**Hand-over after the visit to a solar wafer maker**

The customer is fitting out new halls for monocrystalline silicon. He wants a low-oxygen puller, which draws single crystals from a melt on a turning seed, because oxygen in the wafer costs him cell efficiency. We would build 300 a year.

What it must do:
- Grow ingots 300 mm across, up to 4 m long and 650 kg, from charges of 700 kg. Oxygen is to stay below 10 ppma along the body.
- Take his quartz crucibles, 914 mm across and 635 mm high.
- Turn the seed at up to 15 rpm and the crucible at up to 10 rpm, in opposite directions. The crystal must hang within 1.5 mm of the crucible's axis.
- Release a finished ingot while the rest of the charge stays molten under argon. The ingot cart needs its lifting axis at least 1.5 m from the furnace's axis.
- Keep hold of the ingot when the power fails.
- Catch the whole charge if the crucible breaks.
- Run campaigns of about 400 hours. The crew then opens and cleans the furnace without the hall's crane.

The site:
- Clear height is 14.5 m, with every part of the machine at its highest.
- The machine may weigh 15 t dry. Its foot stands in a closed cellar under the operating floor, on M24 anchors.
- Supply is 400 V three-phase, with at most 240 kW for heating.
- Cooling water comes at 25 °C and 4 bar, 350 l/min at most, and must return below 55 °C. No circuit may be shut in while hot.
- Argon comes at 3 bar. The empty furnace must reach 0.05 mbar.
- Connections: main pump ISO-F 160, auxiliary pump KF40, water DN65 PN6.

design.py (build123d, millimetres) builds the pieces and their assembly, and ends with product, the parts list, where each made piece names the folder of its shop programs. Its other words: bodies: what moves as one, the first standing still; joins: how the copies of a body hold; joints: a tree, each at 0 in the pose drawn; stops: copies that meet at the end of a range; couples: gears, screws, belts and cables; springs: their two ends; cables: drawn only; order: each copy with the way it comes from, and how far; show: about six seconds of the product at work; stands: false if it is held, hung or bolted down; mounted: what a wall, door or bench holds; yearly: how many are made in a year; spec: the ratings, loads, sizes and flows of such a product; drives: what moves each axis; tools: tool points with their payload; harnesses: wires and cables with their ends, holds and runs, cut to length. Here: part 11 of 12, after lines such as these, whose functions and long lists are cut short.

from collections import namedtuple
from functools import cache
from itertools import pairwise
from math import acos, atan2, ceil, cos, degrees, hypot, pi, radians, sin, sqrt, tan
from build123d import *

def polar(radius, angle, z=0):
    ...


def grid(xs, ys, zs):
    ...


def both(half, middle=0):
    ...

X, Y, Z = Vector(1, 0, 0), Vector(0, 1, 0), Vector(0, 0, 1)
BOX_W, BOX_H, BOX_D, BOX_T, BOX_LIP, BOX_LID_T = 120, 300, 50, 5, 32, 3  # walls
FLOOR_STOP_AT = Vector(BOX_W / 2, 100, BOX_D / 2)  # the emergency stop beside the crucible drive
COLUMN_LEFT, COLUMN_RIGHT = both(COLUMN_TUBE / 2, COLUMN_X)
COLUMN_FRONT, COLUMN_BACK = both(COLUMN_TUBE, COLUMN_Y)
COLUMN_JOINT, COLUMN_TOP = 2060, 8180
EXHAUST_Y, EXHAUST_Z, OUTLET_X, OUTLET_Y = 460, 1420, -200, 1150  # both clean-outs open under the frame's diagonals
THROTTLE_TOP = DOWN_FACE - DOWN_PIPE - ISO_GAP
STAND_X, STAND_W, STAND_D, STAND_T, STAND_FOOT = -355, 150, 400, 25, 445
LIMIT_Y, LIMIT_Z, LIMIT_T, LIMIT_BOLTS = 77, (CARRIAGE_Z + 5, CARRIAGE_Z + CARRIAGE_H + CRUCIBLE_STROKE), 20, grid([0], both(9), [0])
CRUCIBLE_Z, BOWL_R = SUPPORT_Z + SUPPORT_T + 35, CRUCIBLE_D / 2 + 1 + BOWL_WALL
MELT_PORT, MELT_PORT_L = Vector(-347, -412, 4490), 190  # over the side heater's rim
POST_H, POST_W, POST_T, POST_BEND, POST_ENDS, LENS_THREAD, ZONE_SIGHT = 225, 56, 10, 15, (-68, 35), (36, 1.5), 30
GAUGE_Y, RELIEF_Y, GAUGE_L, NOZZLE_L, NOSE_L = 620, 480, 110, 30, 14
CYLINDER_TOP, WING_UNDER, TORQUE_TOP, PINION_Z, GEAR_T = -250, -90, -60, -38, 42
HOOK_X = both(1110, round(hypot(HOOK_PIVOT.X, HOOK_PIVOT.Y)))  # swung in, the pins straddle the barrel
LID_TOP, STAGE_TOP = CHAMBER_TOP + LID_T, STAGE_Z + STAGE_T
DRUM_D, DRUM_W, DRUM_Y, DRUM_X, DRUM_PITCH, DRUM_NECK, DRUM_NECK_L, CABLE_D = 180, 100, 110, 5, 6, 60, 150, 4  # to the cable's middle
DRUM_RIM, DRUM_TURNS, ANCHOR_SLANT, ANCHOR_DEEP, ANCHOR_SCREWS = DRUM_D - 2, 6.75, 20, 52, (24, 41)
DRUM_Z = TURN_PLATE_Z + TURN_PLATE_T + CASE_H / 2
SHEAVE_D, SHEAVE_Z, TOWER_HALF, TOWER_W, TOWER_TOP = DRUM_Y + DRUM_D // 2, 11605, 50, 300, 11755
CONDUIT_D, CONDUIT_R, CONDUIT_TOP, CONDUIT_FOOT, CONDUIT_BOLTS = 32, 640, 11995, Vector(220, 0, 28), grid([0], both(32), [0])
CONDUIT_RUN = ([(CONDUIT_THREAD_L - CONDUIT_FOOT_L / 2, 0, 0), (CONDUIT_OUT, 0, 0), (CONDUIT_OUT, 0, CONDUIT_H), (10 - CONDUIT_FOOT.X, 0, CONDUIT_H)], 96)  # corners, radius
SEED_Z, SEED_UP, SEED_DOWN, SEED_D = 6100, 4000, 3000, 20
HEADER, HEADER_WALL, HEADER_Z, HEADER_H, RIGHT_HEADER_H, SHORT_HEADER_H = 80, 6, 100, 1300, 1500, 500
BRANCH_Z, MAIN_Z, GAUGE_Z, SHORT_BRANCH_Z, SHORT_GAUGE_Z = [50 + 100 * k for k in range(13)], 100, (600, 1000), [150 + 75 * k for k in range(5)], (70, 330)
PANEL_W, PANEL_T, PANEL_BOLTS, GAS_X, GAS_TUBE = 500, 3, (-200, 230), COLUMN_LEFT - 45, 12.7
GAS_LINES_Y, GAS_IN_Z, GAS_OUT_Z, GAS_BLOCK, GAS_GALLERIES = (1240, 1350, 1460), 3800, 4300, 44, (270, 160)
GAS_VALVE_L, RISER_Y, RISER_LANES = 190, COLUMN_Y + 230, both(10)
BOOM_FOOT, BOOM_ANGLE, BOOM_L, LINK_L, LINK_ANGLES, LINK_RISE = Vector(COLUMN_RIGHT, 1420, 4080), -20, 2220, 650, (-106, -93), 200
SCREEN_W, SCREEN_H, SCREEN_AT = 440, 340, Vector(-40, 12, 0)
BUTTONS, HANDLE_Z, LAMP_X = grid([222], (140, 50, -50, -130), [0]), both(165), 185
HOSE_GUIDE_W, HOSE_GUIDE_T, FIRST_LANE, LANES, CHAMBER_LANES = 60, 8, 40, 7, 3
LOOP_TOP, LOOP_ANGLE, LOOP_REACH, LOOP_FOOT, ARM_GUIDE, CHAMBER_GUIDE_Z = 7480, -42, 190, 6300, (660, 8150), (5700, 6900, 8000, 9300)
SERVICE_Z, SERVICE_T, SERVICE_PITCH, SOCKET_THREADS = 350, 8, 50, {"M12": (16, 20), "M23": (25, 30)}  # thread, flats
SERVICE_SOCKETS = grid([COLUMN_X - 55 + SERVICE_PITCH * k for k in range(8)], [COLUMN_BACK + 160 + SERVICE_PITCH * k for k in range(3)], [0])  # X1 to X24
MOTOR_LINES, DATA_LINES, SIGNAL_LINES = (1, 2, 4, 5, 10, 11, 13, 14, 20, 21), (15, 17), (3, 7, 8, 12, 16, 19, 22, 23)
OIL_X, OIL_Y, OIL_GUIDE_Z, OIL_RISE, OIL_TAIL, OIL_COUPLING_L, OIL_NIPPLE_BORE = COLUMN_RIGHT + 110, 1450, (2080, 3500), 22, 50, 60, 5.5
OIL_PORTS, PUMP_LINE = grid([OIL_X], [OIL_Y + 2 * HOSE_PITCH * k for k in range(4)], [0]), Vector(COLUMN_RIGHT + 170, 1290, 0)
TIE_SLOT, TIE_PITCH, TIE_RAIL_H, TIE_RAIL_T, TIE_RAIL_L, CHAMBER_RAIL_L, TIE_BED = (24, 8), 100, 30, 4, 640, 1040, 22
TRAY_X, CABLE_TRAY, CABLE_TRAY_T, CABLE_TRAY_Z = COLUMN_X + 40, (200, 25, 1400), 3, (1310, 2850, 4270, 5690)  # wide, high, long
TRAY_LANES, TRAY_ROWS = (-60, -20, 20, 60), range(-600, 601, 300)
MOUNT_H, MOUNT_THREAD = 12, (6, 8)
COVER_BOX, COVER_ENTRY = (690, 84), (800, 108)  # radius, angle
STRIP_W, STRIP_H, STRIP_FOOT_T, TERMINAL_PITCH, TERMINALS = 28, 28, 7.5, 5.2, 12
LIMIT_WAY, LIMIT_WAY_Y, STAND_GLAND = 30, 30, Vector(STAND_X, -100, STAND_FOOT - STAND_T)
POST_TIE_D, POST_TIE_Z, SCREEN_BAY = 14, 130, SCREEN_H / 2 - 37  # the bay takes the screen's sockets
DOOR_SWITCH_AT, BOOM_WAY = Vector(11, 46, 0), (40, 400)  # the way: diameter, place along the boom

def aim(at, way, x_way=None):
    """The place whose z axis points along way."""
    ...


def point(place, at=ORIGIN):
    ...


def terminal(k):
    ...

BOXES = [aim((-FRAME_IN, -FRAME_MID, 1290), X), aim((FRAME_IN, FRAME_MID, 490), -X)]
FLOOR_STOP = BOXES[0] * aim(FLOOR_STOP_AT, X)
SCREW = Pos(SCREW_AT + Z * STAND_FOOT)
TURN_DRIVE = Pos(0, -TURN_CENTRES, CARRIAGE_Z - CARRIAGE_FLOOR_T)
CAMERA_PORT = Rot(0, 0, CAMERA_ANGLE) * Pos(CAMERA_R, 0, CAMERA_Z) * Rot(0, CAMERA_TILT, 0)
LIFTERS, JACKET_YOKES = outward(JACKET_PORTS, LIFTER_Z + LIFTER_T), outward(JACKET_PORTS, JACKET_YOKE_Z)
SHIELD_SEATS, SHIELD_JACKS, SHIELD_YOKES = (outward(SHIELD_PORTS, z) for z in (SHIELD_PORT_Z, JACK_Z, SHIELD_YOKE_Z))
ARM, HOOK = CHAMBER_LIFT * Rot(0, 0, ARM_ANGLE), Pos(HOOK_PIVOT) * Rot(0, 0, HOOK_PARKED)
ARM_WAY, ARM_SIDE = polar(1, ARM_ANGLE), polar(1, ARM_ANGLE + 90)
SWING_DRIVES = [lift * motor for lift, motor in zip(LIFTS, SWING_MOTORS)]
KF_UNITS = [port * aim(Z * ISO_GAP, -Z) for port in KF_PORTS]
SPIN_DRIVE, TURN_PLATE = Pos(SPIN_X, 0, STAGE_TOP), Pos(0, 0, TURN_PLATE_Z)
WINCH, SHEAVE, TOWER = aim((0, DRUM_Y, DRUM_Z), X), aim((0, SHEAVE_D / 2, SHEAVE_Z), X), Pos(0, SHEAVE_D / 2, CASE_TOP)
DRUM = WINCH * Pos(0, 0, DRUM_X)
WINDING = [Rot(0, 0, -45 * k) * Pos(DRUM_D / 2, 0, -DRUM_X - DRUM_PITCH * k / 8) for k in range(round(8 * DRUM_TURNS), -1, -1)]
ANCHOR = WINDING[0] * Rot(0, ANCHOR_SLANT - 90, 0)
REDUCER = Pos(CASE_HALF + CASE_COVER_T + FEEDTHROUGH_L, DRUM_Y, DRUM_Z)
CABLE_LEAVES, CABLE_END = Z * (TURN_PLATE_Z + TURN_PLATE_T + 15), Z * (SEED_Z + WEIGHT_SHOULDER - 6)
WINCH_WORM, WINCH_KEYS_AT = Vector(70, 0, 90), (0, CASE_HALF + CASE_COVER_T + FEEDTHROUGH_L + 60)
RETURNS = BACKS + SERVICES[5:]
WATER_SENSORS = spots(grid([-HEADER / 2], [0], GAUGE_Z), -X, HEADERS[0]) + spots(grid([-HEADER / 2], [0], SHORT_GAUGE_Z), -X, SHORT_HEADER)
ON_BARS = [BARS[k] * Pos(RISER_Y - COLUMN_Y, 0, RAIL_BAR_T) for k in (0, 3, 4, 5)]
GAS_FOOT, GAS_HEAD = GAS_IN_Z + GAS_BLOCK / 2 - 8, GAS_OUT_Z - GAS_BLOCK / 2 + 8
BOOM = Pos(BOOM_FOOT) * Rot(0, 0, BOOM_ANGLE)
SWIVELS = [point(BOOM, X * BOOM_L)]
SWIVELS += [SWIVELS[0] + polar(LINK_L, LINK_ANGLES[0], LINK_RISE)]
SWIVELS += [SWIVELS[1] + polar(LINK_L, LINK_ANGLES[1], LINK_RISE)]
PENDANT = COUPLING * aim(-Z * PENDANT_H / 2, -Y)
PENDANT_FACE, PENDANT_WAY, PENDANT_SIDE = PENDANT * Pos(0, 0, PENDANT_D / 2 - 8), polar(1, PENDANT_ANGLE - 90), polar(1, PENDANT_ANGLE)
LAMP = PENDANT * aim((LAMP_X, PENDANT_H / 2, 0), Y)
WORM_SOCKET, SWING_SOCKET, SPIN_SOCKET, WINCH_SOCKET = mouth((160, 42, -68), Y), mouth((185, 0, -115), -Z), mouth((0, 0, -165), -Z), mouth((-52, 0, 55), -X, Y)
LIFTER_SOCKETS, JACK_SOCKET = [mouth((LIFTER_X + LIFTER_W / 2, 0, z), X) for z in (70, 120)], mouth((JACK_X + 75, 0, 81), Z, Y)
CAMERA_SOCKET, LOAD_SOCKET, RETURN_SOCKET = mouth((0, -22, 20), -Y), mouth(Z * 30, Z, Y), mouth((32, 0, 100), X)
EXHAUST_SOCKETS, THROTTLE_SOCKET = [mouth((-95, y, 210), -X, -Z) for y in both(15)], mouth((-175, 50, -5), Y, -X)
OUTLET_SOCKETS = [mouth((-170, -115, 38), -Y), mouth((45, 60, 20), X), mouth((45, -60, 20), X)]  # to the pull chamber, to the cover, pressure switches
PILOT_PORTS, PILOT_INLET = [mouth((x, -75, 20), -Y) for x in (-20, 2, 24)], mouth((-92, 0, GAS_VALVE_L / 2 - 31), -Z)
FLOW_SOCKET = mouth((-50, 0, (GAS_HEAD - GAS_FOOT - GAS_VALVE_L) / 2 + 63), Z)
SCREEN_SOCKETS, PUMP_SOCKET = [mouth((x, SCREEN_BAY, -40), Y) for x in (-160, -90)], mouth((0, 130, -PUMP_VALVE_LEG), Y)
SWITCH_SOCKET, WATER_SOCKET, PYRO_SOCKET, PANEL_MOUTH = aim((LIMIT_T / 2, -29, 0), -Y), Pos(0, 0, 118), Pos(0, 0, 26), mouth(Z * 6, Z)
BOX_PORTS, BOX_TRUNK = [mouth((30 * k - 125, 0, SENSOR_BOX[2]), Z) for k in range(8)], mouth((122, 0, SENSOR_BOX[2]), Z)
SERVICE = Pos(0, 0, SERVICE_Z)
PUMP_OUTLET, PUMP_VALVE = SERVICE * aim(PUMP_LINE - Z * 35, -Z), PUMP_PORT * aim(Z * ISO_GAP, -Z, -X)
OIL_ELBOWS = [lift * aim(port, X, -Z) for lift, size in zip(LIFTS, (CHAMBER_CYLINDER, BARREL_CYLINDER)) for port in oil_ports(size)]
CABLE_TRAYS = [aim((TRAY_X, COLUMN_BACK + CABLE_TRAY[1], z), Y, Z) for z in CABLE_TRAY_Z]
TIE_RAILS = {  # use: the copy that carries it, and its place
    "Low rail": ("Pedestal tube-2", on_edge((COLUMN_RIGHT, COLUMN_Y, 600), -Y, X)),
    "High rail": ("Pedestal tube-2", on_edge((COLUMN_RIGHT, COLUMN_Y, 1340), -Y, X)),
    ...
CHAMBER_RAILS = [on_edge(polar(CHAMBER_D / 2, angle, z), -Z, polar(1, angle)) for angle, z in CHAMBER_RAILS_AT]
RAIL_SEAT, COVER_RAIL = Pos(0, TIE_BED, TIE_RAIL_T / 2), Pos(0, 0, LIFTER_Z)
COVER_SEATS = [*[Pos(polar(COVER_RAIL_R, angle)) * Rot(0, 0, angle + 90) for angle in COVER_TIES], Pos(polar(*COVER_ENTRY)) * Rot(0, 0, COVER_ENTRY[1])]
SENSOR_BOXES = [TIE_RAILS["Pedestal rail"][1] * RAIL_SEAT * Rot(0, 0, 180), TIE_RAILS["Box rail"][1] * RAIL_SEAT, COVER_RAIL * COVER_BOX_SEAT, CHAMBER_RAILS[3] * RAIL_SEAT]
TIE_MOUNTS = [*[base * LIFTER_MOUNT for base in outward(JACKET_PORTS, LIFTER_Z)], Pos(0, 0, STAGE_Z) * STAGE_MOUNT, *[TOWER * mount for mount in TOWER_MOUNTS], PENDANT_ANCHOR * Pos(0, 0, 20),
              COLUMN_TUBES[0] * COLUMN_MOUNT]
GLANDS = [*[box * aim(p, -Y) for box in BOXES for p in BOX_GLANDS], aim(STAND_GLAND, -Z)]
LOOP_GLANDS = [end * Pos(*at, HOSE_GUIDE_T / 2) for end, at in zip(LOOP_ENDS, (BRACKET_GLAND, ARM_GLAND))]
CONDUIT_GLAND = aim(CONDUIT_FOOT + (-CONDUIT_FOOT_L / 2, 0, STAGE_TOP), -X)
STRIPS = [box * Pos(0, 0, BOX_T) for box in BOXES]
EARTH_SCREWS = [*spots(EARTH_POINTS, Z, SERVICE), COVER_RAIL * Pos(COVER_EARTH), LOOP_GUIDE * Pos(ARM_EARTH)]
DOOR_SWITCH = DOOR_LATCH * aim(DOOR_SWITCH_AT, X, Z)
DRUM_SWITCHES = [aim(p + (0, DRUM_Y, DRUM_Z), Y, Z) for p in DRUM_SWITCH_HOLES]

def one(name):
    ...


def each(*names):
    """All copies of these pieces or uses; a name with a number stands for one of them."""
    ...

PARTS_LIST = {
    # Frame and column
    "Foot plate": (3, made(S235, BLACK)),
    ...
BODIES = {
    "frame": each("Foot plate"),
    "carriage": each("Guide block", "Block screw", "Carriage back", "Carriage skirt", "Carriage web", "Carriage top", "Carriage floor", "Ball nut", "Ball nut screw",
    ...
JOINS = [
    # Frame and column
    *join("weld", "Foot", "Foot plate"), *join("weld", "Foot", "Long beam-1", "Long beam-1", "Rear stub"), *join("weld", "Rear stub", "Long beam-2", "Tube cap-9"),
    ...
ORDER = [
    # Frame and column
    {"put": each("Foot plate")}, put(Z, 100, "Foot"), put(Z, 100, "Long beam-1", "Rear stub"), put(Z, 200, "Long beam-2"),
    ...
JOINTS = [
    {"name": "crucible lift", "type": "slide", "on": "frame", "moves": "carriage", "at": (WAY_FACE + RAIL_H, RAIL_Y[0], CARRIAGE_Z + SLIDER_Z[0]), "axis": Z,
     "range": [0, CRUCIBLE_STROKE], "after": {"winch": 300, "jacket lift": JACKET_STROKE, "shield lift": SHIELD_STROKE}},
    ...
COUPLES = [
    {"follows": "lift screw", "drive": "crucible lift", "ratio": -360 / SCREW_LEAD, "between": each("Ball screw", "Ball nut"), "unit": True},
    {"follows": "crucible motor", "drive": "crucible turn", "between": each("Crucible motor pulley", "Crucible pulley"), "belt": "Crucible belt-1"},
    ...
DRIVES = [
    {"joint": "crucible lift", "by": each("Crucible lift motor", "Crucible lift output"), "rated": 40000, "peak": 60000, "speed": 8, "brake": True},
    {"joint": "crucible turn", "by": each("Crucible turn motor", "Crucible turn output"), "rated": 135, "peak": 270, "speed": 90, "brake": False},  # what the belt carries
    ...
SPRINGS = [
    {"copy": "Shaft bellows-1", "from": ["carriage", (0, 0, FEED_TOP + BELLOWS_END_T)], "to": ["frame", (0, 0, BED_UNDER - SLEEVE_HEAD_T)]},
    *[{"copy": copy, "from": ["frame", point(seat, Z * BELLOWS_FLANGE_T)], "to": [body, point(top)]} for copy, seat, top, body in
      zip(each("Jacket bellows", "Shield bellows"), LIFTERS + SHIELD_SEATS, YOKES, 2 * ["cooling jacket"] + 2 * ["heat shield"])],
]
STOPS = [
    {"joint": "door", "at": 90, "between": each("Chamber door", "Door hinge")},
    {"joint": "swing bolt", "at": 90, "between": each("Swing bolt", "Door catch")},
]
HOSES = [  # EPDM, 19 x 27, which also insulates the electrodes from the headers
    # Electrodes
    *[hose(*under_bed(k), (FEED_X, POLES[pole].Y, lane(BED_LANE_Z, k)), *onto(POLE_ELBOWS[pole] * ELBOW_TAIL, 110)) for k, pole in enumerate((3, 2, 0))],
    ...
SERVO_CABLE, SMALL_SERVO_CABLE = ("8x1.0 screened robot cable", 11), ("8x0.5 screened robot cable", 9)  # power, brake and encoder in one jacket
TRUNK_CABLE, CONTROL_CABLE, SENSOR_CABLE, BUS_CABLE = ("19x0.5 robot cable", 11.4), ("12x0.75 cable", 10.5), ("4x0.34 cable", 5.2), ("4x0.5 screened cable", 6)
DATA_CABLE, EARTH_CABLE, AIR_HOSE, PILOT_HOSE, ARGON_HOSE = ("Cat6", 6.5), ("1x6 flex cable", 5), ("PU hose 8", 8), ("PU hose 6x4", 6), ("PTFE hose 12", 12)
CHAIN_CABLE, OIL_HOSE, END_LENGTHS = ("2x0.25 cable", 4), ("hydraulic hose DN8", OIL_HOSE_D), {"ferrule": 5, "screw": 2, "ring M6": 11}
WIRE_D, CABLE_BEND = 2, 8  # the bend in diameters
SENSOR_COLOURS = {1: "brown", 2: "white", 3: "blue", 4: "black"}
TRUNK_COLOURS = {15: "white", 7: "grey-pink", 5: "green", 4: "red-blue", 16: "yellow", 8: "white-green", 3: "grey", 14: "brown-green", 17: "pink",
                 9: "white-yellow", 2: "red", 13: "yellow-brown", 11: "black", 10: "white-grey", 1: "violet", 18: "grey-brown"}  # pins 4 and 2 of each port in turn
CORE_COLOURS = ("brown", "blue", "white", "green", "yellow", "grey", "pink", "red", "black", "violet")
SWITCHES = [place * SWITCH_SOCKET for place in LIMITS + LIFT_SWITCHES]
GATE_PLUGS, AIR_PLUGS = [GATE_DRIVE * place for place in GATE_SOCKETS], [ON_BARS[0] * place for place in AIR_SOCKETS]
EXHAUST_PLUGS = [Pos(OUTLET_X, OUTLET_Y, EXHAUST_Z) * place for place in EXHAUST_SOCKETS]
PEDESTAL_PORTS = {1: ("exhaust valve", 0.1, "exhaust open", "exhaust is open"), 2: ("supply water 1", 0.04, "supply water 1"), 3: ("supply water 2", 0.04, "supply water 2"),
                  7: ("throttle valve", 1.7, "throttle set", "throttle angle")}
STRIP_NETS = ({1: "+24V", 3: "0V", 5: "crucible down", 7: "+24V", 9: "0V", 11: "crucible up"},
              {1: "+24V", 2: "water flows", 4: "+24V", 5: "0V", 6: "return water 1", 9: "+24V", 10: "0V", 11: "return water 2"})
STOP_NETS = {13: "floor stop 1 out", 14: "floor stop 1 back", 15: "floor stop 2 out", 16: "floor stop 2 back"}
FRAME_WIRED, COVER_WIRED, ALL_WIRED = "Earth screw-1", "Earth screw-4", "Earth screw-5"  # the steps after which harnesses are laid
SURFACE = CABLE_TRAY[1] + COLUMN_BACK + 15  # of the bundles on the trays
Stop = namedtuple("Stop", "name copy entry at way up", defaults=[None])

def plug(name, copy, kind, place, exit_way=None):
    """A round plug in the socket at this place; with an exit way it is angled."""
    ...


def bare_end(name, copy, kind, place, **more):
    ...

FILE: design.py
def panel_plug(k):
    use, lines, kind = next(row for row in (("Motor", MOTOR_LINES, "M23 8"), ("Signal", SIGNAL_LINES, "M23 19"), ("Data", DATA_LINES, "M12 8")) if k in row[1])
    return plug(f"X{k}", f"{use} socket-{lines.index(k) + 1}", kind, SERVICE * Pos(SERVICE_SOCKETS[k - 1]) * PANEL_MOUTH)


def box_plug(box, port=None, exit_way=None):
    """In a port of that sensor box, or without one in its trunk socket."""
    place = SENSOR_BOXES[box - 1]
    if port is None:
        return plug("trunk", f"Sensor box-{box}", "M23 19", place * BOX_TRUNK, Plane(place).x_dir)
    return plug(f"port {port}", f"Sensor box-{box}", "M12 4", place * BOX_PORTS[port - 1], exit_way)


def earth_lug(k, way):
    return bare_end(f"earth {k}", f"Earth screw-{k}", "ring M6", aim(point(EARTH_SCREWS[k - 1]), way), row=Z)


def terminals(name, strip, side, *numbers):
    """Ferrules in these terminals of a strip, on one of its sides."""
    place = STRIPS[strip - 1]
    pins = {str(k): point(place, terminal(k) + X * side * STRIP_W / 2) for k in numbers}
    return bare_end(name, f"Terminal strip-{strip}", "ferrule", aim(sum(pins.values()) / len(pins), Plane(place).x_dir * side), pins=pins)


def jacket_end(name, at, way, body="frame"):
    return Stop(name, None, {"by": "strip", "at": at, "along": way, "body": body}, at, way)


def tie(name, copy, place):
    """The bundle lies on the xy plane of this place, along x."""
    seat, copy = Plane(place), each(copy)[0]
    return Stop(name, copy, {"tie": copy, "along": seat.x_dir}, seat.origin, seat.x_dir, seat.z_dir)


def on_tray(lane, *rows):
    """Ties in a lane of the trays, whose rows count from the foot of the column."""
    return [tie(f"tray {lane}/{row}", f"Cable tray-{k + 1}", CABLE_TRAYS[k] * Pos(TRAY_ROWS[slot], TRAY_LANES[lane]))
            for row in rows for k, slot in [divmod(row, len(TRAY_ROWS))]]


def on_rail(use, side, *slots):
    """Ties on one side of a rail, whose slots count from its middle."""
    place = TIE_RAILS[use][1] if use in TIE_RAILS else CHAMBER_RAILS[each("Chamber rail").index(use)]
    return [tie(f"{use.lower()} {side:+}/{k}", use, place * aim((k * TIE_PITCH, TIE_BED, side * TIE_RAIL_T / 2), Z * side)) for k in slots]


def on_cover(*seats):
    return [tie(f"cover rail {k}", "Cover rail", COVER_RAIL * COVER_SEATS[k]) for k in seats]


def on_mount(k):
    return tie(f"mount {k}", f"Tie mount-{k}", TIE_MOUNTS[k - 1] * Pos(0, 0, MOUNT_H))


def in_gland(copy):
    seat = Plane([*GLANDS, *LOOP_GLANDS, CONDUIT_GLAND][each("Cable gland", "Loop gland").index(copy)])
    return Stop(copy.lower(), copy, {"by": copy, "along": seat.z_dir}, seat.origin + seat.z_dir * 9, seat.z_dir, Vector())


def breakout(name, at, way):
    return Stop(name, None, {"along": way}, Vector(at), way, Vector())


def line(stock, start, end, cores=()):
    """A cable or hose; each core is (net, pin, pin, colour, amps)."""
    return {"kind": stock[0], "d": stock[1], "from": start, "to": end, **({"cores": [[net, str(a), str(b), *more] for net, a, b, *more in cores]} if cores else {})}


def servo_line(stock, start, end, amps, brake=True, motor=None):
    pins = [("U", 1, "brown", amps), ("V", 4, "black", amps), ("W", 3, "grey", amps), ("data+", 7, "white", 0.1), ("data-", 8, "blue", 0.1),
            *brake * [("brake+", 5, "red", 0.5), ("brake-", 6, "violet", 0.5)]]
    return line(stock, start, end, [("PE", 2, 2, "green-yellow", 0), *[(f"{motor or end} {net}", pin, pin, *more) for net, pin, *more in pins]])


def sensor_line(start, end, amps, *signals, pins=(1, 3, 4, 2), stock=SENSOR_CABLE):
    """Supply on pins 1 and 3 of the sensor, signals on 4 and 2; pins are those at the start."""
    nets = [("+24V", amps), ("0V", amps), *[(signal, 0.02) for signal in signals]]
    return line(stock, start, end, [(net, a, b, SENSOR_COLOURS[b], load) for (net, load), a, b in zip(nets, pins, (1, 3, 4, 2))])


def trunk_supply(amps):
    return [("+24V", 19, 19, "brown 1 mm2", amps), ("0V", 6, 6, "blue 1 mm2", amps), ("PE", 12, 12, "green-yellow 1 mm2", 0)]


def box_lines(start, ports):
    """The trunk to a sensor box, and a cable from each port in use: (end, amps, signals)."""
    pins = list(TRUNK_COLOURS)
    signals = [(net, pin, pin, TRUNK_COLOURS[pin], 0.02) for k, port in ports.items() for net, pin in zip(port[2:], pins[2 * k - 2:])]
    return [line(TRUNK_CABLE, start, "trunk", trunk_supply(round(sum(port[1] for port in ports.values()), 2)) + signals),
            *[sensor_line(f"port {k}", *port) for k, port in ports.items()]]


def earth_line(start, end):
    return line(EARTH_CABLE, f"earth {start}", f"earth {end}", [("PE", 1, 1, "green-yellow", 0)])


def control_line(start, end, nets):
    return line(CONTROL_CABLE, start, end, [(net, k, k, colour, 0.1) for (k, net), colour in zip(nets.items(), CORE_COLOURS)])


def control_wires(start, end, nets):
    return [[net, f"{start}.{k}", f"{end}.{k}", f"0.75 mm2 {colour}", 0.1] for (k, net), colour in zip(nets.items(), CORE_COLOURS)]


def way_between(links, start, goal, before=None):
    """The stops from one end of a harness to another."""
    onward = (way_between(links, b, goal, start) for link in links for a, b in (link, link[::-1]) if a == start and b != before)
    return {goal} if start == goal else next(({start, *way} for way in onward if way), None)


def bundle(sizes):
    return max(sum(sorted(sizes)[-2:]), 1.2 * hypot(*sizes) * (len(sizes) > 2))


def rounded(corners, radius):
    """The length of a run round these corners, and points on its bends."""
    legs = [b - a for a, b in zip(corners, corners[1:])]
    turns = [radians(a.get_angle(b)) for a, b in zip(legs, legs[1:])]
    wanted = [0, *[radius * tan(turn / 2) for turn in turns], 0]
    length, points = sum(leg.length for leg in legs), []
    for k, turn in enumerate(turns, 1):
        if turn > 0.02:
            reach = wanted[k] * min(1, legs[k - 1].length / sum(wanted[k - 1:k + 1]), legs[k].length / sum(wanted[k:k + 2]))
            start, end = corners[k] - legs[k - 1].normalized() * reach, corners[k] + legs[k].normalized() * reach
            middle = (start + end) / 2 + (corners[k] - (start + end) / 2) * cos(turn / 2) / (1 + cos(turn / 2))
            length += reach * (turn / tan(turn / 2) - 2)
            points += [start, middle, end] if turn > 0.5 else [middle]
    return length, [b for a, b in zip(corners[:1] + points, points) if min((b - a).length, (b - corners[-1]).length) > 5]


def in_order(steps):
    return [copy for step in steps for copy in step.get("put") or in_order(step["steps"])]


def harness(name, after, lines, *runs, wires=(), first="Foot plate-1"):
    """Each run lists stops and the corners between them; a number is the radius of the next corners, and a word the run's cover.
    It is laid on the pieces from first to after; what goes to others is left coiled, and is tied and plugged last."""
    order = in_order(ORDER)
    there = order[order.index(first):order.index(one(after)) + 1]
    stops = {stop.name: stop for run in runs for stop in run if isinstance(stop, Stop)}
    links = [link for run in runs for link in pairwise(stop.name for stop in run if isinstance(stop, Stop))]
    ways = [(way_between(links, cable["from"], cable["to"]), cable["d"]) for cable in lines]

    def sizes(*names):
        return [d for way, d in ways if way >= set(names)] or [WIRE_D]

    def lead(stop, toward, radius):
        """The middle of the bundle at a stop, and the corner at which it turns toward a point."""
        at = stop.at + (stop.up or Vector()) * bundle(sizes(stop.name)) / 2
        way = -stop.way if "along" in stop.entry and stop.way.dot(toward - at) < 0 else stop.way
        return [at, at + way * min(radius, 0.45 * (toward - at).length)]

    def laid(run):
        via, last, corners, bend = [run[0].name], run[0], [], None
        for item in run[1:]:
            if isinstance(item, Stop):
                radius = bend or CABLE_BEND * max(sizes(last.name, item.name))
                ends = [last.at, *corners, item.at]
                length, points = rounded([*lead(last, ends[1], radius), *corners, *lead(item, ends[-2], radius)[::-1]], radius)
                via += [ceil(round(length, 2)), *points, item.name]
                last, corners, bend = item, [], None
            elif isinstance(item, int):
                bend = item
            elif not isinstance(item, str):
                corners.append(Vector(item))
        return {"via": via, "cover": run[-1]} if isinstance(run[-1], str) else via

    def entry(stop):
        return {"at": lead(stop, stop.at, 0)[0], **stop.entry, **({"after": one(ALL_WIRED)} if stop.copy and stop.copy not in there else {})}

    return {"name": name, "after": one(after), "ends": {key: entry(stop) for key, stop in stops.items() if stop.up is None},
            "holds": {key: entry(stop) for key, stop in stops.items() if stop.up is not None}, "runs": [laid(run) for run in runs], "cables": lines, "wires": list(wires)}


def from_panel(lane, *lines):
    return [[panel_plug(k), *on_tray(lane, 0)] for k in lines]


def up_column(lane, *rows):
    """Up the pedestal, over the column's flange and on to these rows."""
    return [*on_tray(lane, 0, 1, 3), *grid([TRAY_X + TRAY_LANES[lane]], [SURFACE + 60], both(50, COLUMN_JOINT)), *on_tray(lane, 5, 6, *rows)]


def inside(x, y, z=-25):
    return point(PENDANT, (x, y, z))


def column_harness():
    """Swing motors, the lifts' limit switches and the gas panel."""
    swing = [plug(name, f"Swing motor-{k + 1}", "M23 8", SWING_DRIVES[k] * Pos(0, 0, WING_UNDER) * SWING_SOCKET, way)
             for k, (name, way) in enumerate((("chamber swing", None), ("hook swing", X)))]
    switch = {name: plug(name, f"Limit switch-{k}", "M8 3", SWITCHES[k - 1], way)
              for k, name, way in ((3, "chamber down", Plane(SWITCHES[2]).y_dir), (4, "chamber up", -Z), (5, "hook down", -Z), (6, "hook up", -Z))}
    flow = [plug(f"flow {k}", f"Flow controller-{k}", "M12 4", Pos(GAS_X, y, GAS_FOOT + GAS_VALVE_L) * FLOW_SOCKET) for k, y in enumerate(GAS_LINES_Y, 1)]
    bus = pairwise(["X8", "air unit", "flow 3", "flow 2", "flow 1"])  # from unit to unit in twin-entry plugs
    return harness(
        "Column", FRAME_WIRED,
        [servo_line(SERVO_CABLE, "X4", "chamber swing", 0.5), servo_line(SERVO_CABLE, "X5", "hook swing", 0.5),
         *box_lines("X7", {**{port: (name, 0.02, name) for port, name in zip((1, 2, 7, 3), switch)}, 5: ("argon outlet", 0.04, "cover argon pressure", "chamber argon pressure")}),
         *[sensor_line(a, b, round(1.2 - 0.3 * k, 1), "gas bus A", "gas bus B", stock=BUS_CABLE) for k, (a, b) in enumerate(bus)]],
        *from_panel(1, 4, 5, 7, 8), [*up_column(1, 8, 10, 13), "ties"], [*on_tray(1, 13, 15, 16, 18, 19), box_plug(2)],
        # Each swing motor's cable hangs in a loop for the stroke of its lift
        [*on_tray(1, 13), (-755, 1760, 4750), (-575, 1810, 5037), *on_rail("Swing rail", -1, -2, 3), 120, (-560, 920, 5042), (-555, 920, 4640), (-511, 665, 4640), swing[0]],
        [*on_tray(1, 19), (-755, 1800, 6560), (-578, 1830, 6600), (-578, 1628, 6600), *on_rail("Hub rail", -1, 0, 3), 160, (-560, 1740, 5750), (-540, 1740, 4900), (-230, 1494, 4900), swing[1]],
        # Gas panel
        [*on_tray(1, 6), (-800, 1790, 2700), (-990, 1760, 2740), (-990, 1657, 2800), plug("air unit", "Air unit", "M12 4", AIR_PLUGS[0], -Z), 35, (-1030, 1720, 2850), (-1030, 1720, 2950),
         *on_rail("Air rail", -1, -3, 2), *on_rail("Gas rail", -1, -2, 1), (-985, 1670, 4330), (-1045, 1460, 4330), flow[2], 55, flow[1], 55, flow[0]],
        # Limit switches and argon outlet
        [switch["chamber up"], *on_rail("Shaft rail", -1, -2), (-910, 940, 7660), (-925, 940, 7620), *on_rail("Shaft rail", 1, 0, 2), (-925, 965, 7220), (-972, 965, 7160), *on_rail("Left rail", 1, -3)],
        [switch["chamber down"], (-930, 985, 7100), (-945, 975, 7160), *on_rail("Left rail", 1, -3, 3), (-972, 1780, 7157), (-800, 1780, 7180), *on_rail("Box rail", 1, -3)],
        *[[*on_rail("Box rail", 1, -3), (-685, 1722, 7000), box_plug(2, port)] for port in (1, 2)],
        [switch["hook up"], *on_rail("Top rail", 1, -2, 0), (-545, 1395, 7600), (-560, 1715, 7560), (-655, 1722, 7520), *on_rail("Rear rail", 1, 1, 3), (-655, 1722, 6865), box_plug(2, 3)],
        [switch["hook down"], (-570, 1385, 5056), *on_rail("Swing rail", 1, -2, -3), (-585, SURFACE, 5070), (-750, SURFACE, 5280), *on_tray(1, 16)],
        [*on_tray(1, 19), (-675, 1722, 6600), (-675, 1722, 6745), box_plug(2, 7)],
        [plug("argon outlet", "Argon outlet", "M12 4", ON_BARS[3] * OUTLET_SOCKETS[2]), (-990, 1790, 6780), (-690, 1790, 6805), box_plug(2, 5)])


def cover_harness():
    """Everything on the cover and the isolation valve, with their air and argon. It crosses over on the pendant's boom."""
    sides = (("left", 4, 1), ("right", 0, 2))  # seat on the cover rail, number
    gate = breakout("gate", (-360, 340, 4900), Z)
    entry, inward = on_cover(5)[0], Plane(SENSOR_BOXES[2]).y_dir
    gauges = [plug(name, f"Vacuum gauge-{k + 1}", "M12 4", KF_UNITS[k] * aim(-Z * (GAUGE_L + NOSE_L), -Z), way) for k, name, way in ((0, "valve gauge", -Z), (1, "cover gauge", None))]
    ports = {1: ("valve gauge", 0.05, "valve pressure"), 2: ("cover gauge", 0.05, "furnace pressure"), 3: ("right switches", 0.04, "right jacket up", "right jacket down"),
             4: ("left switches", 0.04, "left jacket up", "left jacket down"), 5: ("pyrometer", 0.1, "heater temperature"), 6: ("gate pilots", 0.2, "gate lift", "gate swing"),
             7: ("gate lift switches", 0.02, "gate up", "gate down"), 8: ("gate swing switches", 0.02, "gate open", "gate shut")}
    return harness(
        "Cover", COVER_WIRED,
        [*[servo_line(SMALL_SERVO_CABLE, f"X{9 + k}", f"{side} lifter", 0.8) for side, _, k in sides],
         *[servo_line(SMALL_SERVO_CABLE, f"X{12 + k}", f"{side} jack", 0.4, False) for side, _, k in sides], *box_lines("X12", ports),
         {**line(DATA_CABLE, "X15", "camera"), "amps": 0.2}, earth_line(2, 4), line(AIR_HOSE, "air 1", "gate air"), line(AIR_HOSE, "air 2", "exhaust air"),
         line(ARGON_HOSE, "argon outlet", "argon nozzle")],
        *from_panel(2, *range(10, 16)), [earth_lug(2, Y), (-730, 2010, 480), (-715, 1790, 640), *on_tray(2, 0)],
        [*up_column(2, 7, 9, 10), (-715, SURFACE, 3950), (-520, 1750, 4147), (-520, 1412, 4147), *on_rail("Boom rail", 1, 2, 0), (-20, 1225, 4230), (-302, 930, 4486), entry, "ties"],
        [bare_end("air 1", "Air unit", "fitting", AIR_PLUGS[1]), (-990, 1605, 2660), (-990, 1800, 2640), (-715, 1800, 2660), *on_tray(2, 7)],
        [bare_end("air 2", "Air unit", "fitting", AIR_PLUGS[2]), (-990, 1580, 2630), (-1000, 1820, 2620), (-715, 1820, 2700), *on_tray(2, 6)],
        [*on_tray(2, 3), (-690, 1790, 1450), (-578, 1760, 1346), *on_rail("High rail", 1, -3, -2), (-530, 1400, 1350), (-520, 1330, 1480), (-420, 1175, 1630),
         bare_end("exhaust air", "Exhaust valve", "fitting", EXHAUST_PLUGS[1])],
        [bare_end("argon outlet", "Argon outlet", "fitting", ON_BARS[3] * OUTLET_SOCKETS[1]), (-990, 1790, 6630), (-675, 1790, 6480), *on_tray(3, 19, 18),
         (-675, 1760, 5520), *on_tray(3, 15, 13), (-675, SURFACE, 4400), (-520, SURFACE, 4250), (-500, 1420, 4190),
         *on_rail("Boom rail", 1, 2)],
        # On the cover
        [entry, box_plug(3)], [entry, earth_lug(4, polar(1, COVER_ENTRY[1]))], [*on_cover(3), plug("camera", "Camera", "M12 8", CAMERA_PORT * Pos(0, 0, POST_H + POST_T) * CAMERA_SOCKET)],
        [entry, (-240, 560, 4560), bare_end("argon nozzle", "Argon nozzle-1", "fitting", KF_UNITS[3] * aim(-Z * (NOZZLE_L + NOSE_L), -Z))],
        [entry, *on_cover(3), polar(640, 140, 4482), *on_cover(4), "ties"], [entry, (-180, 630, 4484), *on_cover(2), polar(650, 71, 4482), *on_cover(1), polar(640, 38, 4482), *on_cover(0), "ties"],
        *[[box_plug(3, port, inward), polar(600, 68, 4515), *on_cover(1)] for port in (1, 2, 3)],
        *[[box_plug(3, port, inward), polar(590, 100, 4520), *on_cover(3)] for port in (4, 5, 6, 7, 8)],
        [*on_cover(1), (470, 420, 4500), (627, 520, 4560), gauges[0]], [*on_cover(1), (460, 380, 4520), gauges[1]],
        *[run for side, seat, k in sides for run in (
            [*on_cover(seat), plug(f"{side} lifter", f"Lifter-{k}", "M17 8", LIFTERS[k - 1] * LIFTER_SOCKETS[0], Y)],
            [*on_cover(seat), plug(f"{side} switches", f"Lifter-{k}", "M12 4", LIFTERS[k - 1] * LIFTER_SOCKETS[1], Y)],
            [*on_cover(seat), on_mount(k), plug(f"{side} jack", f"Shield jack-{k}", "M17 8", SHIELD_JACKS[k - 1] * JACK_SOCKET, Y)])],
        [*on_cover(3), (-400, 440, 4475), (-295, 330, 4475), (-335, 100, 4470), (-335, -100, 4470), MELT_PORT + (-50, 100, -20),
         tie("pyrometer stand", "Pyrometer stand", aim(MELT_PORT + (POST_ENDS[0] + POST_T / 2, POST_W / 2, POST_TIE_Z), Y, Z)),
         MELT_PORT + (-70, 32, 285), plug("pyrometer", "Pyrometer", "M12 4", Pos(MELT_PORT + Z * (POST_H + POST_T)) * PYRO_SOCKET, -X)],
        [*on_cover(3), (-420, 440, 4560), gate, "spiral"], *[[gate, plug(ports[k][0], "Gate actuator", "M12 4", place, -Z)] for k, place in zip((6, 7, 8), GATE_PLUGS)],
        [gate, (-315, 385, 5120), bare_end("gate air", "Gate actuator", "fitting", GATE_PLUGS[3])])


def chamber_harness():
    """Up the column, through the hanging loop to the swing arm, and along the pull chamber to its door and head."""
    lower, upper = "Chamber rail-3", "Chamber rail-4"
    conduit = [Vector(p) + CONDUIT_FOOT + Z * STAGE_TOP for p in CONDUIT_RUN[0]]
    ports = {1: ("slip ring", 0.05, "crystal weight"), 2: ("slip ring", 0.04, "seed up", "seed down"), 6: ("door", 0.04, "door shut 1", "door shut 2"), 7: ("pump valve", 1.25, "pump valve")}
    trunk, weight, seed, *others = box_lines("X3", ports)
    for lead, core in enumerate(weight["cores"] + seed["cores"], 9):
        core[2] = str(lead)
    return harness(
        "Pull chamber", FRAME_WIRED,
        [servo_line(SERVO_CABLE, "X1", "seed turn", 1.2, False), servo_line(SERVO_CABLE, "X2", "slip ring", 2, motor="winch"), trunk, weight, seed, *others, earth_line(1, 5)],
        *from_panel(0, 1, 2, 3), [earth_lug(1, Y), (-780, 2010, 480), (-795, 1790, 640), *on_tray(0, 0)],
        [*up_column(0, 8, 10, 12, 14, 17, 19), (-822, SURFACE, 6440), *on_rail("Box rail", -1, 2), (-822, 1722, 6985), (-825, 1830, 7090), (-972, 1830, 7136), *on_rail("Left rail", -1, 2, 0, -3),
         (-972, 860, 7136), *on_rail("Shaft rail", -1, 1), (-901, 976, 7580), on_mount(8), (-540, 976, 7590), (-415, 865, 7660), in_gland("Loop gland-1"), "ties"],
        [in_gland("Loop gland-1"), 170, *[(p.X, p.Y, LOOP_FOOT + 200) for p in map(point, LOOP_GLANDS)], in_gland("Loop gland-2"), "braid"],
        [in_gland("Loop gland-2"), (-149, 527, 8250), (-215, 570, 8250), (-250, 520, 8165), earth_lug(5, ARM_SIDE)],
        [in_gland("Loop gland-2"), (-149, 527, 8340), (-77, 246, 8830), *on_rail(lower, -1, -1, -4), *on_rail(upper, -1, 3, -2, -4), "ties"],
        [*on_rail(lower, -1, -4), (-75, 295, 9420), (5, 275, 9600), box_plug(4)],
        *[[*on_rail(upper, -1, 3), (-80, 300, 9700), (-10, 330, 9800), box_plug(4, port, Plane(SENSOR_BOXES[3]).y_dir)] for port in (6, 7)],
        *[[*on_rail(upper, -1, -4), (-80, 300, 10200), (-20, 320, 10060), box_plug(4, port, Plane(SENSOR_BOXES[3]).y_dir)] for port in (1, 2)],
        [*on_rail(lower, -1, -4), (-70, 320, 9100), plug("pump valve", "Pump valve", "M12 4", PUMP_VALVE * PUMP_SOCKET)],
        [*on_rail(lower, -1, -1, 2, 4), *[polar(reach, angle, z) for reach, angle, z in ((255, 107, 8270), (248, 80, 8170), (248, 55, 8100), (255, 28, 7980))],
         *on_rail("Chamber rail-2", -1, -5, 0, 5), *on_rail("Chamber rail-1", -1, -3, 1, 5), polar(270, 22, 5380), polar(290, -10, 5380),
         plug("door", "Door switch", "M8 4", DOOR_SWITCH * SWITCH_SOCKET, Y)],
        # To the head
        [*on_rail(upper, -1, -4), (-150, 280, 10440), (-290, 200, 10470), (-290, 200, 10635), plug("seed turn", "Spin motor", "M23 8", SPIN_DRIVE * SPIN_SOCKET, Y)],
        [*on_rail(upper, -1, -4), (-95, 300, 10480), (-110, 290, 10871), on_mount(3), in_gland("Loop gland-3"), CONDUIT_RUN[1], *conduit[1:3],
         bare_end("slip ring", "Slip ring", "lead", aim(Z * CONDUIT_TOP, X), pitch=1), "sleeve"])

def head_harness():
    """The leads of the slip ring's rotor."""
    power, signal = (bare_end(name, "Slip ring rotor", "lead", aim(polar(28, angle, TOWER_TOP + 78), polar(0.6, angle, -0.8)), pitch=1) for name, angle in (("power leads", 0), ("signal leads", 60)))
    return harness(
        "Head", ALL_WIRED,
        [servo_line(SERVO_CABLE, "power leads", "winch", 2), sensor_line("signal leads", "load pin", 0.05, "crystal weight", pins=(9, 10, 11)),
         sensor_line("signal leads", "seed up", 0.02, "seed up", pins=(12, 13, 14)), sensor_line("signal leads", "seed down", 0.02, "seed down", pins=(12, 13, 15))],
        [power, on_mount(4), (68, 0, 11440), (100, -120, 11420), (198, -325, 11440), plug("winch", "Winch motor", "M23 8", REDUCER * aim(WINCH_WORM - Y * 380, -Y) * WINCH_SOCKET, Z)],
        [signal, (62, 60, 11770), on_mount(5), on_mount(6), "sleeve"],
        [on_mount(6), (116, 100, 11500), plug("load pin", "Load pin", "M12 4", SHEAVE * Pos(0, 0, TOWER_HALF) * LOAD_SOCKET, -Z)],
        *[[on_mount(6), (67, 306, 11440), (place.position.X, 306, 11380), plug(name, f"Drum switch-{k}", "M8 3", place * PANEL_MOUTH, Z)]
          for k, name, place in zip((1, 2), ("seed up", "seed down"), DRUM_SWITCHES)])


def frame_harness():
    """Along the frame's floor to the crucible's motors and to both terminal boxes."""
    boxes = [(k, nets, in_gland(f"Cable gland-{2 * k - 1}")) for k, nets in enumerate(STRIP_NETS, 1)]
    jackets = [jacket_end(f"jacket {k}", gland.at - gland.way * 45, -gland.way) for k, _, gland in boxes]
    stop = bare_end("stop", "Stop button-2", "screw", FLOOR_STOP * aim(-Z * 45, -Z), row=Z, pitch=4.5)
    return harness(
        "Frame", FRAME_WIRED,
        [servo_line(SERVO_CABLE, "X20", "crucible lift", 2), servo_line(SERVO_CABLE, "X21", "crucible turn", 2, False), box_lines("X19", PEDESTAL_PORTS)[0],
         control_line("X22", "jacket 1", STRIP_NETS[0] | STOP_NETS), control_line("X23", "jacket 2", STRIP_NETS[1])],
        *[[panel_plug(k), (-555, 1800, 617), *on_rail("Low rail", 1, -2)] for k in range(19, 24)],
        [*on_rail("Low rail", 1, -2, 1), (-578, 960, 617), (-570, 890, 302), *on_rail("Left beam rail", -1, 1), (-153, 897, 302), (-153, 760, 302), (-153, 660, 250),
         *on_rail("Rear floor rail", 1, -2, 1), "ties"],
        [*on_rail("Low rail", 1, 1), (-578, 1138, 630), box_plug(1)],
        [*on_rail("Rear floor rail", 1, 1), (-108, 40, 352), plug("crucible lift", "Crucible lift motor", "M23 8", SCREW * Pos(0, 0, -STAND_T) * Rot(0, 0, -90) * WORM_SOCKET, Y)],
        # The turning motor rides on the carriage
        [*on_rail("Rear floor rail", 1, -2), (-200, 400, 300), (-200, 235, 545), *on_rail("Strut rail", 1, -2, 2), 170, (400, 232, 1200), (560, 100, 950), (480, -168, 412),
         plug("crucible turn", "Crucible turn motor", "M23 8", TURN_DRIVE * WORM_SOCKET, X)],
        # Terminal boxes
        [*on_rail("Rear floor rail", 1, 1), *on_rail("Front floor rail", 1, -2, 2), (-153, -700, 250), (-90, -770, 295), (-90, -842, 302), *on_rail("Front beam rail", -1, -2, 2),
         (-770, -880, 302), (-778, -895, 370), *on_rail("Front leg rail", -1, -2, 2), boxes[0][2]],
        [*on_rail("Left beam rail", -1, 1, -3), *on_rail("Right beam rail", -1, -1), (640, 905, 302), (640, 843, 740), (775, 843, 740), boxes[1][2]],
        *[[gland, jackets[k - 1], terminals(f"strip {k}", k, -1, *nets)] for k, nets, gland in boxes],
        [jackets[0], *[point(BOXES[0], (-48, y, BOX_D / 2)) for y in (-70, FLOOR_STOP_AT.Y)], stop, "spiral"],
        wires=[*[wire for k, nets, _ in boxes for wire in control_wires(f"jacket {k}", f"strip {k}", nets)],
               *[[net, f"jacket 1.{core}", f"stop.{pin}", f"0.75 mm2 {colour}", 0.1] for pin, (core, net), colour in zip(range(1, 5), STOP_NETS.items(), CORE_COLOURS[6:])]])


def stand_harness():
    """The cables of the crucible lift's limit switches, which run down inside the drive stand."""
    stand, gland = in_gland("Cable gland-5"), in_gland("Cable gland-2")
    switches = {"crucible down": (1, 3, 5), "crucible up": (7, 9, 11)}
    return harness(
        "Drive stand", "Limit switch screw-4",
        [sensor_line(f"{name} terminals", name, 0.02, name, pins=pins) for name, pins in switches.items()],
        *[[plug(name, f"Limit switch-{k + 1}", "M8 3", SWITCHES[k], -X), (STAND_X, LIMIT_WAY_Y, LIMIT_Z[k]), (STAND_X, STAND_GLAND.Y, 480), stand] for k, name in enumerate(switches)],
        [stand, (-355, -100, 280), (-380, -823, 302), *on_rail("Front beam rail", 1, 0, 2), (-778, -815, 302), (-778, -830, 400), *on_rail("Front leg rail", 1, -2, 2), gland, "sleeve"],
        *[[gland, 20, point(STRIPS[0], terminal(pins[1]) + X * 42), terminals(f"{name} terminals", 1, 1, *pins)] for name, pins in switches.items()], first="Drive stand-1")


def pedestal_harness():
    """Exhaust valve, throttle valve, and the supply header's sensors, whose cables cross the pedestal by its rear tube's openings."""
    return harness(
        "Pedestal", FRAME_WIRED,
        box_lines("X19", PEDESTAL_PORTS)[1:],
        *[[plug(f"supply water {k}", f"Water sensor-{k}", "M12 4", WATER_SENSORS[k - 1] * WATER_SOCKET, Y), (-1400, 1042, z + 170), *on_rail("Header rail", 1, slot)]
          for k, z, slot in zip((1, 2), GAUGE_Z, (-1, 3))],
        [*on_rail("Header rail", 1, -1, 3), (-1385, 1042, 1460), (-1000, 1510, 1435), (-550, 1510, 1435), *on_rail("High rail", 1, 0)],
        *[[*on_rail("High rail", 1, 0), (-540, 1280, 1345), (-560, 1220, 1150), box_plug(1, port)] for port in (2, 3)],
        [box_plug(1, 1, Z), *on_rail("Pedestal rail", 1, 2), (-540, 1070, 1310), (-500, 1080, 1460), plug("exhaust valve", "Exhaust valve", "M12 4", EXHAUST_PLUGS[0], -Z)],
        [box_plug(1, 7), (-570, 1236, 947), plug("throttle valve", "Throttle valve", "M12 4", Pos(OUTLET_X, OUTLET_Y, THROTTLE_TOP) * THROTTLE_SOCKET, -X)])


def oil_harness():
    """Two-wire hoses for 100 bar, from both ends of each lift cylinder through the guides down to the panel's couplings."""
    def under(k, drop, out=0):
        return point(OIL_ELBOWS[k], (drop, 0, OIL_RISE + out))

    def along_column(k):
        x = COLUMN_RIGHT + HOSE_GUIDE_W / 2
        return [*grid([x], [COLUMN_FRONT + 70 + 60 * k], both(100, OIL_GUIDE_Z[1])[::-1]), (x, OIL_PORTS[1 + k].Y, 2600)]

    ways = [(OIL_PORTS[1], under(0, 400), (COLUMN_RIGHT + 30, COLUMN_FRONT - 30, 3720), *along_column(0)),
            (OIL_PORTS[2], under(1, 500, 110), under(1, 1430, 110), *along_column(1)),
            (OIL_PORTS[0],), (OIL_PORTS[3], under(3, 2300), OIL_PORTS[3] + Z * 2400)]
    return harness(
        "Oil", ALL_WIRED, [line(OIL_HOSE, f"port {k}", f"coupling {k}") for k in (1, 2, 3, 4)],
        *[[bare_end(f"port {k}", f"Oil elbow-{k}", "fitting", OIL_ELBOWS[k - 1] * aim((OIL_TAIL, 0, OIL_RISE), X)), *way, port + Z * (OIL_GUIDE_Z[0] + 40),
           bare_end(f"coupling {k}", f"Oil coupling-{OIL_PORTS.index(port) + 1}", "fitting", Pos(port + Z * (SERVICE_Z + OIL_COUPLING_L)))]
          for k, (port, *way) in enumerate(ways, 1)])


def water_harness():
    """The flow switches of all return valves lie in one chain, from plug to twin-entry plug; pin 2 carries it back."""
    numbers = [*range(14, 19), *range(1, 14)]
    switches = [plug(f"flow switch {k}", f"Return valve-{k}", "M12 4", RETURNS[k - 1] * RETURN_SOCKET) for k in numbers]
    gland, fork = in_gland("Cable gland-4"), breakout("between headers", (1080, 1075, 420), X)
    chain = [line(CHAIN_CABLE, a.name, b.name, [(f"after {a.name}", 4, 1, "brown", 0.05), ("water flows", 2, 4 if b is switches[-1] else 2, "white", 0.05)]) for a, b in pairwise(switches)]
    strips = {"chain": (1, 2), "sensor 1": (4, 5, 6), "sensor 2": (9, 10, 11)}
    return harness(
        "Return water", ALL_WIRED,
        [line(CHAIN_CABLE, "chain", switches[0].name, [("+24V", 1, 1, "brown", 0.05), ("water flows", 2, 2, "white", 0.05)]), *chain,
         *[sensor_line(f"sensor {k}", f"return water {k}", 0.04, f"return water {k}", pins=strips[f"sensor {k}"]) for k in (1, 2)]],
        *[[terminals(name, 2, 1, *pins), 20, point(STRIPS[1], terminal(sum(pins) / len(pins)) + X * 42), gland] for name, pins in strips.items()],
        [gland, (775, 907, 730), (800, 985, 740), (867, 972, 700), *on_rail("Rear leg rail", -1, 1), (867, 990, 420), (930, 1075, 420), fork, "sleeve"],
        *[[fork, (1180, 920, z + HEADER_Z), (1452, 920, z + HEADER_Z), plug(f"return water {k}", f"Water sensor-{k + 2}", "M12 4", WATER_SENSORS[k + 1] * WATER_SOCKET, -Y)]
          for k, z in enumerate(SHORT_GAUGE_Z, 1)],
        [fork, (1120, 1140, 250), *switches[:5], (1150, 1000, 500), (1150, 860, 350), *switches[5:]])


def pilot_harness():
    """Air to the three argon valves."""
    return harness(
        "Pilot air", ALL_WIRED,
        [line(PILOT_HOSE, f"pilot {k}", f"argon valve {k}") for k in (1, 2, 3)],
        *[[bare_end(f"pilot {k}", "Air unit", "fitting", ON_BARS[0] * port), *on_rail("Air rail", 1, -2)] for k, port in enumerate(PILOT_PORTS, 1)], [*on_rail("Air rail", 1, -2, 1), "ties"],
        *[[*on_rail("Air rail", 1, 1), (-1120, 1560, 3620), (-1120, y, 3720), bare_end(f"argon valve {k}", f"Argon valve-{k}", "fitting", Pos(GAS_X, y, GAS_FOOT) * PILOT_INLET)]
          for k, y in enumerate(GAS_LINES_Y, 1)])


def pendant_harness():
    """Inside the boom and its three swivels, which twist it along their axes."""
    jacket = jacket_end("jacket", inside(130, 191), PENDANT_SIDE, "pendant")
    names = ("power", "reset", "start", "stop")
    devices = [bare_end(name, f"{name.capitalize()} button", "screw", PENDANT_FACE * aim(at - Z * 45, -Z), row=PENDANT_SIDE, pitch=4.5) for name, at in zip(names, BUTTONS)]
    pins = [("+24V", "power.1"), ("0V", "power.4"), *[(f"{name} {what}", f"{name}.{pin}") for name in names[:3] for what, pin in (("button", 2), ("light", 3))],
            *[(f"stop {k // 2 + 1} {('out', 'back')[k % 2]}", f"stop.{k + 1}") for k in range(4)], ("lamp", "lamp.1"), ("buzzer", "lamp.2")]
    cores = [*trunk_supply(1.9), *[(net, pin, pin, colour, 0.2) for (net, _), (pin, colour) in zip(pins, TRUNK_COLOURS.items())]]
    ends = ["screen supply.1", "screen supply.3", "screen supply.5", *[end for _, end in pins]]
    links = [("+24V", "brown", ["power.1", "reset.1", "start.1"]), ("0V", "blue", ["power.4", "reset.4", "start.4", "lamp.3"])]
    bores = [at + Z * rise for at in SWIVELS[:2] for rise in (0, LINK_RISE)]
    return harness(
        "Pendant", ALL_WIRED,
        [line(TRUNK_CABLE, "X16", "jacket", cores), line(DATA_CABLE, "X17", "screen")],
        *from_panel(3, 16, 17), [*up_column(3, 8, 9), (-675, 1760, 3600), (-578, 1840, 3761), *on_rail("Pendant rail", 1, -2, 0), "ties"],
        [*on_rail("Pendant rail", 1, 0), 60, point(BOOM, (60, -60, -315)), point(BOOM, (220, 0, -240)), point(BOOM, X * (BOOM_WAY[1] + 40)), *bores, SWIVELS[2], inside(0, 191, -5), on_mount(7), "braid"],
        [on_mount(7), jacket], *[[jacket, inside(175, at.Y - 30, -35), device, "spiral"] for at, device in zip(BUTTONS, devices)],
        [jacket, inside(LAMP_X, 185, -10), bare_end("lamp", "Signal lamp", "screw", LAMP * aim(-Z * 20, -Z), row=PENDANT_SIDE, pitch=4.5)],
        [jacket, inside(160, 185, -20), inside(160, 130, -20), inside(-60, 130, -20), inside(-70, 185, 12), plug("screen supply", "Touch screen", "M12 power", PENDANT_FACE * Pos(SCREEN_AT) * SCREEN_SOCKETS[1], PENDANT_SIDE)],
        [on_mount(7), inside(150, 191, -40), inside(150, 60, -40), inside(-290, 60, -40), inside(-290, 181, 12), plug("screen", "Touch screen", "M12 8", PENDANT_FACE * Pos(SCREEN_AT) * SCREEN_SOCKETS[0], -PENDANT_SIDE)],
        wires=[*[[net, f"jacket.{pin}", end, f"{1 if 'mm2' in colour else 0.5} mm2 {colour.split()[0]}", amps] for (net, pin, _, colour, amps), end in zip(cores, ends)],
               *[[net, a, b, f"0.5 mm2 {colour}", 0.2] for net, colour, row in links for a, b in pairwise(row)]])


product = {
    "name": "Low-oxygen monocrystalline silicon puller",
    "yearly": 300,
    "pieces": {name: piece if "bought" in piece else {"folder": name.lower().replace(" ", "_"), **piece} for name, (_, piece) in PARTS_LIST.items()},
    "bodies": BODIES,
    "joins": JOINS,
    "joints": JOINTS,
    "stops": STOPS,
    "couples": COUPLES,
    "drives": DRIVES,
    "springs": SPRINGS,
    "tools": [{"on": "Seed chuck-1", "at": (0, 0, SEED_Z - 130), "payload_kg": 800}, {"on": "Crucible-1", "at": (0, 0, CRUCIBLE_Z + 250), "payload_kg": 800},
              {"on": "Hook web-1", "at": point(HOOK, X * sum(HOOK_X) / 2), "payload_kg": 1500}],  # the main barrel with its water, in slings
    # Supplies. The cabinet with isolator, drives, safety relay and controller, the heater rectifiers, hydraulic unit and pumps stand apart;
    # their lines end at the bus bars, the headers' and exhaust's flanges, and the service panel's sockets X1 to X24.
    #   60 V DC 2500 A and 42 V DC 1450 A from the rectifiers: side and bottom heater, by bus bars and electrodes
    #   400 V three-phase, 16 A in all, from ten servo drives, each with its breaker and overload trip; each cable also carries its motor's encoder and any 24 V brake:
    #     X1 seed turn 1.2 A; X2 winch 2 A, through the slip ring; X4, X5 swing motors 0.5 A; X10, X11 lifters 0.8 A; X13, X14 shield jacks 0.4 A;
    #     X20 crucible lift 2 A; X21 crucible turn 2 A
    #   24 V DC, 10 A in all, fused 4 A a socket, with the controller's inputs and outputs:
    #     X3 sensor box 4: load pin and two drum switches through the slip ring, door switch (two channels to the safety relay), pump valve
    #     X7 sensor box 2: four limit switches of the lifts, argon outlet;  X8 bus to the air unit's pilot valves and three flow controllers
    #     X12 sensor box 3: two vacuum gauges, the lifters' limit switches, pyrometer, the gate's pilot valves and reed switches
    #     X16 pendant: screen, three lit buttons, signal lamp, emergency stop (two channels to the safety relay)
    #     X19 sensor box 1: exhaust valve, throttle valve, the supply header's sensors;  X22 stop box: the crucible lift's limit switches, second emergency stop
    #     X23 terminal box 2: the return header's sensors, and the chain of 18 switches for flow and for 55 C, any of which cuts the heaters
    #   Ethernet: X15 camera, with its power; X17 screen.  Earth, 6 mm2: X24 from the cabinet, X6 to the swing arm, X9 to the cover
    #   water 4 bar, 300 l/min to the two stop valves, and back from the right header's flange
    #   oil 100 bar, 12 l/min to four couplings on the panel, one for each end of both cylinders; the rod ends get 20 bar at most
    #   air 6 bar to the air unit, and on to gate actuator, exhaust valve and three argon valves
    #   argon 3 bar, 200 l/min to the regulator, through two lines of the gas panel to the cover's neck, and through the third to the pull chamber's top
    #   vacuum: the main pump on the exhaust elbow; the auxiliary pump on the panel's KF40 stub, by hose and pump valve to the pull chamber
    "cables": [{"d": CABLE_D, "finish": "steel", "through": [["head", CABLE_LEAVES, -Z], ["seed", CABLE_END, -Z]]},
               {"d": CABLE_D, "finish": "steel", "through": [*[["drum", point(DRUM * ANCHOR, Z * deep), -Plane(DRUM * ANCHOR).z_dir] for deep in (ANCHOR_DEEP - 4, 0)],
                                                             *[["drum", point(DRUM * turn), Plane(DRUM * turn).y_dir] for turn in (Rot(0, 0, 10) * WINDING[0], *WINDING[1:])]]},
               {"d": CABLE_D, "finish": "steel", "through": [["head", (0, SHEAVE_D, DRUM_Z), Z], ["head", (0, SHEAVE_D, SHEAVE_Z), Z],
                                                             ["head", (0, SHEAVE_D / 2, SHEAVE_Z + SHEAVE_D / 2), -Y], ["head", (0, 0, SHEAVE_Z), -Z], ["head", CABLE_LEAVES, -Z]]},
               *HOSES],
    "harnesses": [chamber_harness(), column_harness(), cover_harness(), pendant_harness(), frame_harness(), pedestal_harness(), water_harness(), pilot_harness(),
                  stand_harness(), head_harness(), oil_harness()],
    "order": ORDER,
    "stands": False,
    "mounted": each("Foot plate", "Pedestal base"),
